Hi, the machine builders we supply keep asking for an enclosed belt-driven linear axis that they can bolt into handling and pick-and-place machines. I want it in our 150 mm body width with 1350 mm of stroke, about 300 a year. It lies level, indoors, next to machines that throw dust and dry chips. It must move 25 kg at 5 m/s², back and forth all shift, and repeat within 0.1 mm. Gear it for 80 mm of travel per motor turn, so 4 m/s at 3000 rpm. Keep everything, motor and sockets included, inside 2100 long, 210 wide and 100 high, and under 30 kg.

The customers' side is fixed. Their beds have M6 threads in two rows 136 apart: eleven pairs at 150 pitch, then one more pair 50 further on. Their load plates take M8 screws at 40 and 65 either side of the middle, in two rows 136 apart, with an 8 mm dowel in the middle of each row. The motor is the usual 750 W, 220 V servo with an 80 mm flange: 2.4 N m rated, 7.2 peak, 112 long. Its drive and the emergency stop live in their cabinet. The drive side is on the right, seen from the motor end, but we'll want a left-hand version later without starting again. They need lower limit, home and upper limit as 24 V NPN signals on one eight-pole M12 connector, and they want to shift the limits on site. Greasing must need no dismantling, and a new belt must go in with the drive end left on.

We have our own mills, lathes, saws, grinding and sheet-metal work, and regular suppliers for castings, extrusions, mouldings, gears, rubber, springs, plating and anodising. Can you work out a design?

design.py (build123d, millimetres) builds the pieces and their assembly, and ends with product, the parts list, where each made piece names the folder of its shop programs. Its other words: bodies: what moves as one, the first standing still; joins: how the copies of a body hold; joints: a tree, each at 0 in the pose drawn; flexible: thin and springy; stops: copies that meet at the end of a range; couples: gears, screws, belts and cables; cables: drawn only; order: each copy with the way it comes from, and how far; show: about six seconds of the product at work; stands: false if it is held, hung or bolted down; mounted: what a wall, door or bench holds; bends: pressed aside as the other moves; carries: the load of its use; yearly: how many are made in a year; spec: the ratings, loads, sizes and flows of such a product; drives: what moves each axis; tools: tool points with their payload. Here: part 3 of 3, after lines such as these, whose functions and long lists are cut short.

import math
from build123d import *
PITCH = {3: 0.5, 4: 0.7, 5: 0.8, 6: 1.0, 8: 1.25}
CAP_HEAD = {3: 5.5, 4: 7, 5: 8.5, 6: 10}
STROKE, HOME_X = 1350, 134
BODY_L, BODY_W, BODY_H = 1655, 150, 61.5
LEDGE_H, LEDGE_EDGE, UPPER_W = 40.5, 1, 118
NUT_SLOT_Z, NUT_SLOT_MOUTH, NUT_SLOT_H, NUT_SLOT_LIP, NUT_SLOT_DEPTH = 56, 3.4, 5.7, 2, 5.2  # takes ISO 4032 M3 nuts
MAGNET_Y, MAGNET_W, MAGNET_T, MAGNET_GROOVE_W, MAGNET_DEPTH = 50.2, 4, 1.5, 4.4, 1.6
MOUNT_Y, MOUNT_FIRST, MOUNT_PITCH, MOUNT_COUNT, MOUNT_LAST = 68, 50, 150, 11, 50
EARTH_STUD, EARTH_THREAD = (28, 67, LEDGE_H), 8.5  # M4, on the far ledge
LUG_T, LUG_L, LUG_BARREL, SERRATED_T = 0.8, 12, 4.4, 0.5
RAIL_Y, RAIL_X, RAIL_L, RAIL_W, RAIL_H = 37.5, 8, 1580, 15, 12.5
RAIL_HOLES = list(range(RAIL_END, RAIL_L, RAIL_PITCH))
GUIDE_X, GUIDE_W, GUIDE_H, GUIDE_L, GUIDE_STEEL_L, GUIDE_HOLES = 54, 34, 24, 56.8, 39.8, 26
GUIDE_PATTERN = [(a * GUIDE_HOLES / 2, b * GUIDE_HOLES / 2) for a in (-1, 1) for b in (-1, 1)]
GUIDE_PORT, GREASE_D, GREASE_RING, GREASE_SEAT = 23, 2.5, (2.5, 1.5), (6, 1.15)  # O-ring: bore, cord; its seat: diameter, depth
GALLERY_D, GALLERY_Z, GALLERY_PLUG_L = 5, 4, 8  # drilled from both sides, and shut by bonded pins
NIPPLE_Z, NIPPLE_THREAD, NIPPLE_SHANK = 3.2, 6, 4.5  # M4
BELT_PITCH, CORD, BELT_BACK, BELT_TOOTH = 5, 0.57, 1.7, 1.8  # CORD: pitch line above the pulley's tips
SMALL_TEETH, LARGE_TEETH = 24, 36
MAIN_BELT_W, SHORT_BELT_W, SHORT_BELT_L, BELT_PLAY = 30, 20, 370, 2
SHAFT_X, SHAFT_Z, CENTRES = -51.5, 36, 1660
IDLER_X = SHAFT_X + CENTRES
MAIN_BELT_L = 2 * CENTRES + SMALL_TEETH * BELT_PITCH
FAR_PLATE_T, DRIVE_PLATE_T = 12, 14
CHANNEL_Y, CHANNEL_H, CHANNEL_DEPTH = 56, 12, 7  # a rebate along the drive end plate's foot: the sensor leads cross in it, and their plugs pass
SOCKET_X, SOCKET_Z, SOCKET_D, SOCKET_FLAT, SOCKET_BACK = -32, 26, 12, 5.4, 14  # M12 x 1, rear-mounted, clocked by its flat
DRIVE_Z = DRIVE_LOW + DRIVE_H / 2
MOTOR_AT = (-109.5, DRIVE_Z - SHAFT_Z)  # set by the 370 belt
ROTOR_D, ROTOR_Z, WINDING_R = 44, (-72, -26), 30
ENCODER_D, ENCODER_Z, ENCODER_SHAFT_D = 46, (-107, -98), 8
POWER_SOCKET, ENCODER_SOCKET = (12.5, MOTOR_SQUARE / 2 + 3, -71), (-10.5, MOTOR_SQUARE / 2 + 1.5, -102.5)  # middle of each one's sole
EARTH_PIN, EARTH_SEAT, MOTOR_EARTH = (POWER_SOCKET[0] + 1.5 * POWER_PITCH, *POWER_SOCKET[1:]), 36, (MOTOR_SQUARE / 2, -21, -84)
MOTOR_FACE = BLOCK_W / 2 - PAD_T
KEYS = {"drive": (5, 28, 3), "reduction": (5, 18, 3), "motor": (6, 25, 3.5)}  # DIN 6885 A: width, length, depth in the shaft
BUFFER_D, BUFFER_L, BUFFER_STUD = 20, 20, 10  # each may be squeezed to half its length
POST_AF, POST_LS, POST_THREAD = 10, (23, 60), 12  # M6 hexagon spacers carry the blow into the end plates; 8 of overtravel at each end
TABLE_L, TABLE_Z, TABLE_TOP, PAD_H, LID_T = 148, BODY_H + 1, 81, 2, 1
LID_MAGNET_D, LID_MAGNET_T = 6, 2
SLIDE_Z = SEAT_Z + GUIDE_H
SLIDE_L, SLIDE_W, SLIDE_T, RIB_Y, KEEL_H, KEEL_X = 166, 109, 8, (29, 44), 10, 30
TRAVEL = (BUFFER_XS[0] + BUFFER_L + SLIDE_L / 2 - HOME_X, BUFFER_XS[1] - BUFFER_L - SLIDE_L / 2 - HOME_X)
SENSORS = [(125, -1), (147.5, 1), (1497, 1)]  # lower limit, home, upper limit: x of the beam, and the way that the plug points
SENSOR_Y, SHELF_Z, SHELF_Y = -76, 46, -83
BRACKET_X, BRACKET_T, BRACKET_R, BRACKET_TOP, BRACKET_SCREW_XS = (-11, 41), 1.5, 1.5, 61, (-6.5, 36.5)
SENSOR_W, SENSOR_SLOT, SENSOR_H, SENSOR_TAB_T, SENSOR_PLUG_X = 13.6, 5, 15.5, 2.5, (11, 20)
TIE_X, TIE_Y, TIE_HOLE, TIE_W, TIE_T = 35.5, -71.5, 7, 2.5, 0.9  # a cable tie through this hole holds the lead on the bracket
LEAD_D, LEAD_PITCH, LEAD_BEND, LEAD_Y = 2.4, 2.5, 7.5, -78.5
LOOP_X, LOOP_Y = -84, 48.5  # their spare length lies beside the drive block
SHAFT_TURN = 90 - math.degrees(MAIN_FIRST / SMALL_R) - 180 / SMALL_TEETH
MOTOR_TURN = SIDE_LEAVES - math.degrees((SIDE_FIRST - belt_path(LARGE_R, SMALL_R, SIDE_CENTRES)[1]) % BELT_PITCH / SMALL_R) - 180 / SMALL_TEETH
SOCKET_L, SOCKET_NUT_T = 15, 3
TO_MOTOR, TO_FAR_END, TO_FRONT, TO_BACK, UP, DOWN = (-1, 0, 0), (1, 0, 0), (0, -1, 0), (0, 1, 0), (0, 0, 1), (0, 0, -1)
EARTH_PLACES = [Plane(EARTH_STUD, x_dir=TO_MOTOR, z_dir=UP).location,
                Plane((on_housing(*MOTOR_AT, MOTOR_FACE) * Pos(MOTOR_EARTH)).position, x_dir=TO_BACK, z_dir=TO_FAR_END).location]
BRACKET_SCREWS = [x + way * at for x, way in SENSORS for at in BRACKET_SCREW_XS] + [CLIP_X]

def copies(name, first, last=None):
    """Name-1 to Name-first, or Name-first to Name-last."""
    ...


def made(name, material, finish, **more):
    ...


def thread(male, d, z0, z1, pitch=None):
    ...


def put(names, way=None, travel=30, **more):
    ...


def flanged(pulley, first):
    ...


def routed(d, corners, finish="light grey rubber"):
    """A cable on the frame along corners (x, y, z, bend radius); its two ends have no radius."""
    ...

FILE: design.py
def sensor_lead(k):
    """From a sensor's plug, through its bracket's tie, along the wall to the clip, under the end plate and round the spare loop to the socket.
    It lies in the open all the way, so the bracket is free to slide."""
    (x, way), r, up = SENSORS[k], LEAD_BEND, (2 - k) * LEAD_PITCH
    wall, ledge, shelf = -UPPER_W / 2 - LEAD_PITCH / 2, LEDGE_H + LEAD_PITCH / 2, SHELF_Z + LEAD_PITCH / 2
    plug, tail = x + way * SENSOR_PLUG_X[1], x + way * BRACKET_X[1]
    lane = wall - LEAD_PITCH * (k == 1)
    corners = [(plug, SENSOR_Y, SHELF_Z + 2.5), (plug + 3 * way, SENSOR_Y, SHELF_Z + 2.5, r), (plug + 11 * way, LEAD_Y, shelf, r)]
    if way > 0:  # it turns back in a loop that leaves the mounting bolt free, and runs on under the shelves
        corners += [(tail + 4, LEAD_Y, shelf, r), (tail + 16, LEAD_Y, ledge, r), (tail + 28, LEAD_Y, ledge, r), (tail + 28, lane, ledge, r)]
    else:
        corners += [(tail - 5, LEAD_Y, shelf, r), (tail - 24, wall, ledge + up, r)]
    if k == 1:
        corners += [(MOUNT_FIRST + 28, lane, ledge, r), (MOUNT_FIRST + 14, wall, ledge + up, r)]
    if k == 2:  # between the brackets it lies in the nut slot
        slot, floor = NUT_SLOT_DEPTH - UPPER_W / 2 - LEAD_PITCH / 2 - 0.2, NUT_SLOT_Z - (NUT_SLOT_H - LEAD_PITCH) / 2
        climb = [(0, wall, ledge), (20, wall, NUT_SLOT_Z), (28, wall, NUT_SLOT_Z), (42, slot, NUT_SLOT_Z), (56, slot, floor)]
        corners += [(x + BRACKET_X[0] - 6 - run, y, z, r) for run, y, z in climb]
        corners += [(SENSORS[1][0] + BRACKET_X[1] + 36 + run, y, z, r) for run, y, z in reversed(climb)]
    # The three now lie one on another, and bend about the same centres
    cross, down, low = CHANNEL_DEPTH / 2 - DRIVE_PLATE_T, -BODY_W / 2 - 4.5 - up, CHANNEL_H - 3.5 - up
    high = SOCKET_Z - LEAD_PITCH + up
    corners += [(cross, wall, ledge + up, r), (cross, down, ledge + up, r + up), (cross, down, low, r + up), (cross, LOOP_Y, low, r),
                (LOOP_X - up, LOOP_Y, low, r + up - 0.1), (LOOP_X - up, LOOP_Y, high, r + up - 0.1), (SOCKET_X, LOOP_Y, high, r), (SOCKET_X, BODY_W / 2 - SOCKET_BACK, high)]
    return routed(LEAD_D, corners)


def motor_lead(socket, d, end, finish="black rubber"):
    """Inside the motor, from a socket's sole straight down to the height end above the shaft."""
    x, y, z = socket
    return {"d": d, "finish": finish,
            "through": [["frame", [SHAFT_X + MOTOR_AT[0] + x, -MOTOR_FACE - z, DRIVE_Z + height], list(DOWN)] for height in (y, end)]}

def earth_strap():
    """Bonds the body to the motor's case, behind the drive block and over the sensor socket."""
    body, motor = ((place * Pos(LUG_L, 0, SERRATED_T + LUG_BARREL / 2 + 0.1)).position for place in EARTH_PLACES)
    bend = 9
    return routed(3, [tuple(motor), (motor.X, motor.Y + 12, motor.Z, bend), (LOOP_X - 8, LOOP_Y + 5, motor.Z, bend), (LOOP_X + 26, LOOP_Y + 5, body.Z, bend),
                      (SOCKET_X + 8, body.Y, body.Z, bend), tuple(body)], EARTH_COLOUR)


def earthed(i, way):
    return [put(f"{name}-{i}", way, 12) for name in ("Earth washer", "Earth lug", "Earth screw")]


EARTH_COLOUR = "green and yellow plastic"
ALU, STAINLESS, ANODISED = "aluminium 6061-T6", "stainless steel 304", "#f4f4f2 anodised aluminium"
SATIN = "#f4f4f2 satin stainless steel"
MOTOR_NAME = "AC servo motor 750 W 220 V 3000 rpm 2.4 Nm, 80 flange, with 17-bit encoder, power and encoder sockets"
SENSOR_NAME = "slotted photo sensor NPN 24 V 35 mA, 5 mm slot (EE-SX674 type), with keyed plug"
RATED_TORQUE, PEAK_TORQUE, MOTOR_RPM = 2.4, 7.2, 3000
PAYLOAD, ACCELERATION, PRETENSION = 25, 5, 600  # kg, m/s2, and N in each span of the main belt; estimates
LEAD = SMALL_TEETH * BELT_PITCH * SMALL_TEETH / LARGE_TEETH
RATED_THRUST, PEAK_THRUST = (int(torque * 1000 * math.tau / LEAD) for torque in (RATED_TORQUE, PEAK_TORQUE))
CARRIAGE = [*copies("Guide block", 4), "Slide-1", *copies("Guide screw", 8), *copies("Inner guide screw", 8), *copies("Clamp plate", 4), *copies("Belt holder", 4),
            *copies("Belt screw", 16), "Table-1", *copies("Table dowel", 2), *copies("Table screw", 4), *copies("Strip wiper", 2),
            *copies("Block seal", 4), *copies("Riser seal", 2), *copies("Gallery plug", 4), *copies("Grease nipple", 2),
            *copies("Roller shaft", 4), *copies("Lift roller", 4), *copies("Press roller", 4), *copies("Ramp cap", 2), *copies("Ramp insert", 4),
            *copies("Ramp screw", 4), *copies("Cover magnet", 4), "Table cover-1", "Sensor flag-1", *copies("Flag screw", 2)]
SECOND_RAIL_SCREWS = copies("Rail screw", len(RAIL_HOLES) + 1, 2 * len(RAIL_HOLES))
COVERED_SCREWS = [name for name, x in zip(SECOND_RAIL_SCREWS, RAIL_HOLES) if abs(RAIL_X + x - HOME_X) < SLIDE_L / 2 + CAP_HEAD[4]]
KEY_WAY = (math.cos(math.radians(SHAFT_TURN)), 0, math.sin(math.radians(SHAFT_TURN)))
BRACKETS = ["Left sensor bracket-1", *copies("Sensor bracket", 2)]

product = {
    "name": "Belt-driven linear axis 150, stroke 1350",
    "yearly": 300,
    "pieces": {
        **made("Body", "aluminium 6063-T6", ANODISED),
        **{name: piece for part in ("Far end plate", "Drive end plate", "Drive block", "Motor plate", "Belt cover", "Slide", "Table", "Idler holder",
                                    "Clamp plate", "Reduction pulley") for name, piece in made(part, ALU, ANODISED).items()},
        **{name: piece for part in ("Drive pulley", "Idler pulley", "Motor pulley") for name, piece in made(part, ALU, ANODISED, set=True).items()},
        **{name: piece for part in ("Pulley spacer", "Hub spacer", "Idler spacer", "Axle spacer") for name, piece in made(part, ALU, "aluminium").items()},
        **{name: piece for part in ("Drive shaft", "Idler axle", "Roller shaft", "End washer") for name, piece in made(part, "stainless steel 303", "stainless steel").items()},
        **{name: piece for part in ("Strip clamp", "Sensor bracket", "Left sensor bracket", "Sensor flag", "Sensor nut plate", "Bearing cover", "Socket plate")
           for name, piece in made(part, STAINLESS, SATIN).items()},
        **{name: piece for part in ("Lift roller", "Press roller") for name, piece in made(part, "acetal (POM)", "white plastic").items()},
        **made("Strip wiper", "felt", "white felt"),
        **made("Pulley flange", "aluminium 5052-H32", "aluminium"),
        **made("Motor nut plate", "mild steel S235", "zinc steel"),
        **made("Belt holder", "steel C45", "blackened steel"),
        **made("Table cover", "stainless steel 430", SATIN),
        **made("Cover strip", "stainless spring steel 301", SATIN, flexible=True),  # hard-rolled, and so magnetic
        **made("Ramp cap", "ABS", "#f4f4f2 plastic", set=True),
        "Servo motor": {"bought": MOTOR_NAME, "finish": "#f0f0ea paint", "material": "aluminium", "grams": 2000,
                        "threads": [{"male": False, "d": 4, "pitch": PITCH[4], "from": list(MOTOR_EARTH), "to": [MOTOR_EARTH[0] - EARTH_THREAD, *MOTOR_EARTH[1:]]}]},
        "Motor encoder": {"bought": MOTOR_NAME, "finish": "green plastic", "material": "FR4", "grams": 40},
        **{name: {"bought": MOTOR_NAME, "finish": "#f0f0ea plastic", "material": "PBT-GF30", "grams": 1.5} for name in ("Motor power socket", "Motor encoder socket")},
        "Servo motor shaft": {"bought": MOTOR_NAME, "finish": "steel", "material": "steel", "grams": 750},
        "Rail": {"bought": "profile guide rail size 15 (EGR15U), 1580 long", "finish": "steel", "material": "hardened steel", "grams": 1975},
        "Guide block": {"bought": "ball guide block size 15 (EGH15CA), light preload, with top grease port", "finish": "steel", "material": "hardened steel", "grams": 150,
                        "threads": [{"male": False, "d": 4, "pitch": PITCH[4], "from": [x, y, GUIDE_H], "to": [x, y, GUIDE_H - 6]} for x, y in GUIDE_PATTERN]},
        "Main belt": {"bought": f"timing belt 5M, {MAIN_BELT_W} wide, polyurethane with steel cords, cut to {MAIN_BELT_L:.0f}", "finish": "white rubber", "material": "TPU", "grams": 420},
        "Short belt": {"bought": f"timing belt {SHORT_BELT_L}-5M-{SHORT_BELT_W}, glass cords", "finish": "black rubber", "material": "rubber CR", "grams": 26},
        "Drive bearing inner ring": {"bought": "BEARING 6202"}, "Drive bearing outer ring": {"bought": "BEARING 6202"},
        "Idler bearing inner ring": {"bought": "BEARING 6001"}, "Idler bearing outer ring": {"bought": "BEARING 6001"},
        **{name: {"bought": f"retaining ring {size}", "finish": "blackened steel", "material": "spring steel", "grams": grams, "flexible": True}
           for name, size, grams in (("Block circlip", "DIN 472 35 x 1.5", 3.5), ("Idler circlip", "DIN 472 28 x 1.2", 1.8),
                                     ("Axle circlip", "DIN 471 12 x 1", 0.5))},
        **{f"{key.title()} key": {"bought": f"parallel key DIN 6885 A {w} x {w} x {length}", "finish": "steel", "material": "steel C45"} for key, (w, length, _) in KEYS.items()},
        "Magnet strip": {"bought": f"flexible ferrite magnet strip {MAGNET_W} x {MAGNET_T}", "finish": "black rubber", "material": "rubber", "grams": 36},
        "Buffer": {"bought": f"polyurethane buffer {BUFFER_D} x {BUFFER_L}, 90 Shore A, with M6 stud", "finish": "#d9a441 rubber", "material": "TPU", "grams": 14,
                   "threads": [thread(True, 6, 0, -BUFFER_STUD)]},
        **{name: {"bought": f"hexagon spacer M6 x {length}, male and female, {POST_AF} across flats", "finish": "zinc steel", "material": "steel",
                  "threads": [thread(True, 6, 0, -BUFFER_STUD), thread(False, 6, length, length - POST_THREAD)]}
           for name, length in zip(("Buffer post", "Far buffer post"), POST_LS)},
        "Grease nipple": {"bought": "grease nipple M4 x 0.7, straight", "finish": "nickel", "material": "brass", "grams": 1, "threads": [thread(True, 4, 0, -NIPPLE_SHANK)]},
        **{name: {"bought": "ORING {}x{}".format(*GREASE_RING), "material": "rubber NBR"} for name in ("Block seal", "Riser seal")},
        "Sensor": {"bought": SENSOR_NAME, "finish": "light grey plastic", "material": "PBT-GF30", "grams": 3},
        "Sensor plug": {"bought": SENSOR_NAME, "finish": "black plastic", "material": "PA6", "grams": 1},
        "Sensor washer": {"bought": "spring washer DIN 127 B 3", "finish": "stainless steel", "material": "stainless steel", "grams": 0.1},
        "Earth lug": {"bought": "crimp ring terminal M4, 2.5 mm2", "finish": "tin", "material": "copper", "grams": 1},
        "Earth washer": {"bought": "serrated lock washer DIN 6798 A 4.3", "finish": "zinc steel", "material": "spring steel", "grams": 0.15},
        "Cable tie": {"bought": f"cable tie {TIE_W} x 100, cut off", "finish": "white plastic", "material": "PA6", "grams": 0.1, "flexible": True},
        "Cable clip": {"bought": "screw-on flat cable clip, 7.5 x 2.5, for M3", "finish": "white plastic", "material": "PA6", "grams": 0.3},
        "Sensor socket": {"bought": "M12 panel connector, rear-mounting, A-coded, 8 poles, 30 V 2 A, with three moulded leads", "finish": "nickel", "material": "brass", "grams": 14,
                          "threads": [thread(True, SOCKET_D, 0, SOCKET_L, pitch=1)]},
        "Socket nut": {"bought": "connector lock nut M12 x 1, 15 across flats", "finish": "nickel", "material": "brass", "grams": 2,
                       "threads": [thread(False, SOCKET_D, 0, SOCKET_NUT_T, pitch=1)]},
        **{name: {"bought": size, **({"finish": "stainless steel"} if "ISO7380" in size else {})} for size, names in {
            "ISO4762 M4x8": ["Inner guide screw"], "ISO4762 M4x12": ["Guide screw"], "ISO4762 M4x16": ["Rail screw"], "ISO4762 M5x16": ["Lock screw"],
            "ISO4762 M5x20": ["End plate screw"], "ISO4762 M5x25": ["Motor screw", "Tension screw"],
            "ISO4762 M6x16": ["Motor plate screw"], "ISO4762 M6x20": ["Block screw"],
            "ISO7380 M3x6": ["Flag screw", "Bracket screw"], "ISO7380 M3x8": ["Strip screw", "Sensor screw", "Socket plate screw"],
            "ISO7380 M6x10": ["Bearing cover screw"], "ISO10642 M5x16": ["Shaft screw"], f"ISO2338 {GALLERY_D}x{GALLERY_PLUG_L}": ["Gallery plug"],
            "ISO7380 M4x8": ["Earth screw"], "ISO7380 M4x20": ["Belt screw"], "ISO7380 M4x25": ["Cover screw"], "ISO10642 M3x10": ["Ramp screw"], "ISO10642 M6x16": ["Table screw"],
            "ISO4026 M4x4": ["Pulley set screw"], "ISO4026 M4x6": ["Axle set screw"], "ISO4032 M3": ["Slot nut"], "ISO7089 M5": ["Lock washer"],
            "ISO2338 4x12": ["End plate dowel", "Block dowel", "Motor plate dowel", "Cover dowel", "Table dowel"],
            "INSERT M3x5": ["Ramp insert"], f"MAGNET {LID_MAGNET_D}x{LID_MAGNET_T}": ["Cover magnet"]}.items() for name in names},
    },
    "bodies": {
        "frame": ["Body-1"],
        "carriage": CARRIAGE,
        "drive shaft": ["Drive shaft-1", "Drive key-1", "Drive pulley-1", *copies("Pulley flange", 2), "Pulley spacer-1",
                        *copies("Drive bearing inner ring", 2), "Hub spacer-1", "Reduction key-1", "Reduction pulley-1", *copies("End washer", 2), *copies("Shaft screw", 2)],
        "idler": ["Idler pulley-1", *copies("Pulley flange", 3, 4), *copies("Idler circlip", 2), *copies("Idler bearing outer ring", 2)],
        "rotor": ["Servo motor shaft-1", "Motor key-1", "Motor pulley-1", *copies("Pulley flange", 5, 6), *copies("Pulley set screw", 2)],
    },
    # Screws on the shafts, the carriage and the motor have a locking patch; the rollers are greased on their shafts
    "joins": [
        *[[strip, "Body-1", "glue"] for strip in copies("Magnet strip", 2)],
        *[[plug, "Slide-1", "glue"] for plug in copies("Gallery plug", 4)],
        *[[magnet, "Table-1", "glue"] for magnet in copies("Cover magnet", 4)],
        *[["Table cover-1", magnet, "magnet"] for magnet in copies("Cover magnet", 4)],
        *[[f"Ramp insert-{i + 1}", f"Ramp cap-{i // 2 + 1}", "press"] for i in range(4)],  # knurled and melted in
        *[[f"Ramp cap-{i}", f"Roller shaft-{i + 2}", "stake"] for i in (1, 2)],
        *[[pulley, f"Pulley flange-{2 * i + k}", "stake"] for i, pulley in enumerate(("Drive pulley-1", "Idler pulley-1", "Motor pulley-1")) for k in (1, 2)],
        *[[ring, "Drive shaft-1", "press"] for ring in copies("Drive bearing inner ring", 2)],
        *[[ring, "Idler pulley-1", "press"] for ring in copies("Idler bearing outer ring", 2)],
        *[[wiper, cap, "glue"] for wiper, cap in zip(copies("Strip wiper", 2), copies("Ramp cap", 2))],
        *[[tie, bracket, "tie"] for tie, bracket in zip(copies("Cable tie", 3), BRACKETS)],
    ],
    "joints": [
        {"name": "travel", "type": "slide", "on": "frame", "moves": "carriage", "at": [HOME_X, 0, SLIDE_Z], "axis": [1, 0, 0], "range": list(TRAVEL)},
        {"name": "drive shaft", "type": "hinge", "on": "frame", "moves": "drive shaft", "at": [SHAFT_X, 0, SHAFT_Z], "axis": [0, 1, 0]},
        {"name": "idler", "type": "hinge", "on": "frame", "moves": "idler", "at": [IDLER_X, 0, SHAFT_Z], "axis": [0, 1, 0]},
        {"name": "rotor", "type": "hinge", "on": "frame", "moves": "rotor", "at": [SHAFT_X + MOTOR_AT[0], -MOTOR_FACE, DRIVE_Z], "axis": [0, 1, 0]},
    ],
    # Two buffers at each end take about 45 J, the rated load at 1.8 m/s, before anything hard meets
    "stops": [{"joint": "travel", "at": TRAVEL[0], "between": ["Slide-1", "Buffer-1"]},
              {"joint": "travel", "at": TRAVEL[1], "between": ["Slide-1", "Buffer-3"]}],
    # The main belt is open, and its ends travel with the carriage's clamps: one turn of the 24-tooth drive pulley is 120 of travel.
    "couples": [
        {"follows": "drive shaft", "drive": "travel", "ratio": 360 / (SMALL_TEETH * BELT_PITCH), "between": ["Drive pulley-1", "Clamp plate-1"], "belt": "Main belt-1"},
        {"follows": "idler", "drive": "drive shaft", "ratio": 1, "between": ["Idler pulley-1", "Drive pulley-1"], "belt": "Main belt-1"},
        {"follows": "rotor", "drive": "drive shaft", "ratio": LARGE_TEETH / SMALL_TEETH, "between": ["Motor pulley-1", "Reduction pulley-1"], "belt": "Short belt-1"},
    ],
    # Only the rollers and the wipers touch the strip, and its arch travels with them, 0.6 or more clear of the rest of the carriage.
    "bends": [["Cover strip-1", part] for part in (*copies("Lift roller", 4), *copies("Press roller", 4), *copies("Roller shaft", 4),
                                                   "Slide-1", "Table-1", *copies("Table screw", 4), *copies("Table dowel", 2), *copies("Ramp cap", 2), *copies("Strip wiper", 2))],
    # The motor's torque through the 80 lead, before the belts' losses of about 5%
    "drives": [{"joint": "travel", "by": ["Servo motor-1", "Servo motor shaft-1"], "rated": RATED_THRUST, "peak": PEAK_THRUST, "speed": LEAD * MOTOR_RPM / 60, "brake": False}],
    "tools": [{"on": "Table-1", "at": [HOME_X, 0, TABLE_TOP], "payload_kg": PAYLOAD}],
    # The servo drive and the controller stand in a cabinet; the cables end at the axis's three sockets.
    # 220 V three-phase from the servo drive, 3.5 A rated and 10.5 A peak, with earth: into the motor's power socket, by lead 4 (U, V, W) to the winding, and by lead 5 (earth) to the case.
    # Lead 7, 2.5 mm2, carries the earth on from the case to the body; serrated washers bite through paint and anodising.
    # The drive's overload model and the cabinet's 10 A breaker guard the motor.
    # 5 V 0.2 A and the encoder's data from the servo drive: into the motor's encoder socket, and by lead 6 to the encoder. The motor has no brake.
    # 24 V 0.11 A from the controller, fused 0.5 A in the cabinet: pins 1 (+) and 3 (0 V) of the M12 socket, and on by the three-core leads below.
    # Lower limit, home and upper limit (NPN, on when light): leads 1, 2 and 3, to pins 4, 5 and 6 and the drive's inputs.
    # They trip at travel -4.5, 2 and 1351.5; the buffers follow at -8 and 1358. With the clip eased, the spare loop lets each slide 50 away from the motor, and any way toward it.
    # The stop button, in the cabinet, works a safety relay (IEC 60204-1, category 1): the drive brakes at peak torque into its braking resistor,
    # which stops the rated load in 170 from 2.6 m/s and in 405 from 4 m/s, and 0.5 s later the relay opens its two torque-off channels.
    # A limit brakes it likewise. If the supply or the drive fails, the drive's dynamic brake shorts the winding.
    # The controller ends every move inside the stroke at 5 m/s2, a quarter of that braking, and seeks home at 0.1 m/s.
    "cables": [*[sensor_lead(k) for k in range(len(SENSORS))], motor_lead(POWER_SOCKET, 4.5, WINDING_R),
               motor_lead(EARTH_PIN, 2, EARTH_SEAT, EARTH_COLOUR),
               motor_lead(ENCODER_SOCKET, 3.5, math.sqrt((ENCODER_D / 2) ** 2 - ENCODER_SOCKET[0] ** 2)), earth_strap()],
    "order": [
        put("Body-1"),
        put(copies("Magnet strip", 2), UP, 10),
        *[put(f"Slot nut-{i}", TO_MOTOR, BRACKET_SCREWS[i - 1] + 10) for i in (4, 3, 1, 2, 7)],
        *[put(f"Slot nut-{i}", TO_FAR_END, BODY_L - BRACKET_SCREWS[i - 1] + 10) for i in (5, 6)],
        # The reference rail is pushed against its shoulder and screwed tight; the second floats, on three loose screws
        put("Rail-1", UP, 60), put(copies("Rail screw", len(RAIL_HOLES)), UP, 70),
        put("Rail-2", UP, 60), put(COVERED_SCREWS, UP, 70),
        *[{"group": f"block {i}", "steps": [put(f"Guide block-{i}"), put(f"Block seal-{i}", UP, 10)]} for i in range(1, 5)],
        # Each block is pushed against the keel while it is screwed tight
        {"group": "slide", "steps": [
            put("Slide-1"), put(copies("Gallery plug", 2), TO_FRONT, 10), put(copies("Gallery plug", 3, 4), TO_BACK, 10),
            *[put(f"@block {i}", DOWN) for i in range(1, 5)], put(copies("Guide screw", 8), UP), put(copies("Inner guide screw", 8), UP),
            put(copies("Table dowel", 2), UP, 15), put(copies("Riser seal", 2), UP, 10)]},
        put("@slide", TO_MOTOR, 240),
        # The slide is run along and draws the second rail into line; each screw is tightened beside it, the loose three last
        put([name for name in SECOND_RAIL_SCREWS if name not in COVERED_SCREWS], UP, 70),
        put(copies("Clamp plate", 4), UP),
        {"group": "idler wheel", "steps": [
            *flanged("Idler pulley-1", 3),
            put("Idler circlip-1", TO_FRONT), put("Idler circlip-2", TO_BACK),
            put(["Idler bearing inner ring-1", "Idler bearing outer ring-1"], TO_FRONT, 15),
            put("Idler spacer-1", TO_BACK, 40),
            put(["Idler bearing inner ring-2", "Idler bearing outer ring-2"], TO_BACK, 15),
            put("Axle spacer-1", TO_FRONT, 10), put("Axle spacer-2", TO_BACK, 10)]},
        {"group": "idler unit", "steps": [
            put("Idler holder-1"), put("@idler wheel", UP, 50), put("Idler axle-1", TO_BACK, 70),
            put("Axle circlip-1", TO_FRONT, 10), put("Axle circlip-2", TO_BACK, 10), put("Axle set screw-1", UP, 15)]},
        put("@idler unit", UP, 60),
        put(copies("End plate dowel", 3, 4), TO_FAR_END, 15),
        {"group": "far end", "steps": [put("Far end plate-1"), put(copies("Far buffer post", 2), TO_MOTOR, 15), put(copies("Buffer", 3, 4), TO_MOTOR, 15)]},
        put("@far end", TO_FAR_END, 90), put(copies("End plate screw", 5, 8), TO_FAR_END),
        {"group": "drive wheel", "steps": flanged("Drive pulley-1", 1)},
        {"group": "keyed shaft", "steps": [put("Drive shaft-1"), put("Drive key-1", KEY_WAY, 10)]},
        {"group": "drive end", "steps": [
            put("Drive block-1"), put("Block circlip-1", TO_FRONT), put("@drive wheel", TO_FAR_END, 70), put("@keyed shaft", TO_FRONT, 90),
            put("Pulley spacer-1", TO_BACK),
            put(["Drive bearing inner ring-1", "Drive bearing outer ring-1"], TO_FRONT, 55),
            put(["Drive bearing inner ring-2", "Drive bearing outer ring-2"], TO_BACK, 20),
            put("Block circlip-2", TO_FRONT, 45), put("Block circlip-3", TO_BACK, 10),
            put("End washer-2", TO_BACK, 10), put("Shaft screw-2", TO_BACK), put(copies("Block dowel", 2), TO_FAR_END, 15),
            put("Bearing cover-1", TO_BACK, 10), put(copies("Bearing cover screw", 2), TO_BACK, 15),
            put("Drive end plate-1", TO_FAR_END), put(copies("Block screw", 4), TO_FAR_END),
            put(copies("Buffer post", 2), TO_FAR_END, 15), put(copies("Buffer", 2), TO_FAR_END, 15)]},
        put(copies("End plate dowel", 2), TO_MOTOR, 15),
        put("@drive end", TO_MOTOR, 50), put(copies("End plate screw", 4), TO_MOTOR),
        # One end of the belt is pushed in at the lower window while the shaft is turned; the round chamber leads it out at the upper one.
        # The other is drawn under the slide and laid round the idler. A new belt goes in the same way, with the drive end left on
        put("Main belt-1", in_place="threaded"),
        put(copies("Belt holder", 4), UP), put(copies("Belt screw", 16), UP),
        put(copies("Tension screw", 2), TO_FAR_END), put(copies("Lock washer", 2), UP, 50), put(copies("Lock screw", 2), UP, 60),
        put("Motor plate dowel-1", TO_FRONT, 15), put("Motor plate-1", TO_FRONT, 50), put(copies("Motor plate screw", 4), TO_FRONT),
        put("Hub spacer-1", TO_FRONT, 45), put("Reduction key-1", KEY_WAY, 10),
        {"group": "motor wheel", "steps": flanged("Motor pulley-1", 5)},
        {"group": "motor", "steps": [
            put(["Servo motor-1", "Servo motor shaft-1", "Motor encoder-1", "Motor power socket-1", "Motor encoder socket-1"]),
            put("Motor key-1", (math.cos(math.radians(MOTOR_TURN)), 0, math.sin(math.radians(MOTOR_TURN))), 10),
            put("@motor wheel", TO_FRONT), *earthed(2, TO_FAR_END),
            *[put(f"Pulley set screw-{i + 1}", (math.cos(math.radians(MOTOR_TURN + 90 * i)), 0, math.sin(math.radians(MOTOR_TURN + 90 * i))), 15) for i in (0, 1)]]},
        put("Motor nut plate-1", TO_FRONT), put("@motor", TO_BACK, 50), put(copies("Motor screw", 4), TO_BACK, 130),
        # The slack belt is hung over the motor pulley's flange. With the motor slid inward the plain pulley slides into its loop; then the motor is drawn back
        put("Short belt-1", in_place="wound"),
        put("Reduction pulley-1", TO_FRONT), put("End washer-1", TO_FRONT, 10), put("Shaft screw-1", TO_FRONT),
        put(copies("Cover dowel", 2), TO_FRONT, 15), put("Belt cover-1", TO_FRONT, 40), put(copies("Cover screw", 4), TO_BACK),
        *[step for i in (1, 2) for step in (
            {"group": f"lift rollers {i}", "steps": [put(f"Roller shaft-{i}"), put(f"Lift roller-{2 * i - 1}", TO_FRONT, 45), put(f"Lift roller-{2 * i}", TO_BACK, 45)]},
            put(f"@lift rollers {i}", UP, 15),
            {"group": f"press rollers {i}", "steps": [put(f"Roller shaft-{i + 2}"), put(f"Press roller-{2 * i - 1}", TO_FRONT, 35), put(f"Press roller-{2 * i}", TO_BACK, 35)]},
            {"group": f"ramp {i}", "steps": [put(f"Ramp cap-{i}"), put(copies("Ramp insert", 2 * i - 1, 2 * i), DOWN, 15), put(f"@press rollers {i}", DOWN, 15),
                                             put(f"Strip wiper-{i}", DOWN, 15)]})],
        {"group": "table", "steps": [
            put("Table-1"), put(copies("Grease nipple", 2), TO_BACK, 10), put(copies("Cover magnet", 4), UP, 10),
            put("@ramp 1", UP), put("@ramp 2", UP), put(copies("Ramp screw", 4), DOWN, 15)]},
        put("@table", UP), put(copies("Table screw", 4), UP),
        put("Cover strip-1", in_place="threaded"),
        put(copies("Strip clamp", 2), UP), put(copies("Strip screw", 4), UP),
        put("Table cover-1", UP, 10),
        *[step for i, bracket in enumerate(BRACKETS, 1) for step in (
            {"group": f"sensor {i}", "steps": [put(bracket), put(f"Sensor-{i}", UP, 20),
                                               put(f"Sensor nut plate-{i}", DOWN, 10), put(copies("Sensor washer", 2 * i - 1, 2 * i), UP, 20),
                                               put(copies("Sensor screw", 2 * i - 1, 2 * i), UP, 20)]},
            put(f"@sensor {i}", TO_FRONT))],
        put(copies("Bracket screw", 6), TO_FRONT),
        # The socket comes with its leads and their plugs. These go through the rebate under the end plate; the rest is laid in from outside
        {"group": "socket", "steps": [put("Socket plate-1"), put("Sensor socket-1", TO_FRONT, 20), put("Socket nut-1", TO_BACK, 20)]},
        put("@socket", TO_BACK), put(copies("Socket plate screw", 2), TO_BACK, 15),
        *[put(f"Sensor plug-{i}", (way, 0, 0), 10) for i, (_, way) in enumerate(SENSORS, 1)],
        put(copies("Cable tie", 3), in_place="tied"), put("Cable clip-1", TO_FRONT, 20), put("Bracket screw-7", TO_FRONT),
        put("Sensor flag-1", UP), put(copies("Flag screw", 2), TO_FRONT, 15),
        *earthed(1, UP),
    ],
    "show": [{"move": {"travel": STROKE}, "seconds": 1.8}, {"move": {"travel": 900}, "seconds": 1}, {"move": {"travel": 450}, "seconds": 1},
             {"move": {"travel": 900}, "seconds": 0.8}, {"move": {"travel": 0}, "seconds": 1.4}],
    "carries": [{"on": ["Table-1"], "newtons": round(PAYLOAD * 9.81)}],
    "stands": False,
    "mounted": ["Body-1"],  # by the user's 24 M6 screws; the user's guard keeps hands from the carriage
    "spec": {"grams": 25000,
             "size": [1868, 183, 89], "volts": 220, "watts": 750,
             "loads": [{"on": "Drive pulley-1", "newtons": 2 * PRETENSION + PEAK_THRUST, "way": list(TO_FAR_END)},
                       {"on": "Idler pulley-1", "newtons": 2 * PRETENSION + PEAK_THRUST, "way": list(TO_MOTOR)},
                       {"joint": "travel", "newtons": PEAK_THRUST}],
             # The motor drives the travel through both belts; its thrust is given at the carriage
             "work": [{"drive": "travel", "by": "motor", "out": "travel", "travel": STROKE, "newtons": PAYLOAD * ACCELERATION, "rated": RATED_THRUST}]},
}
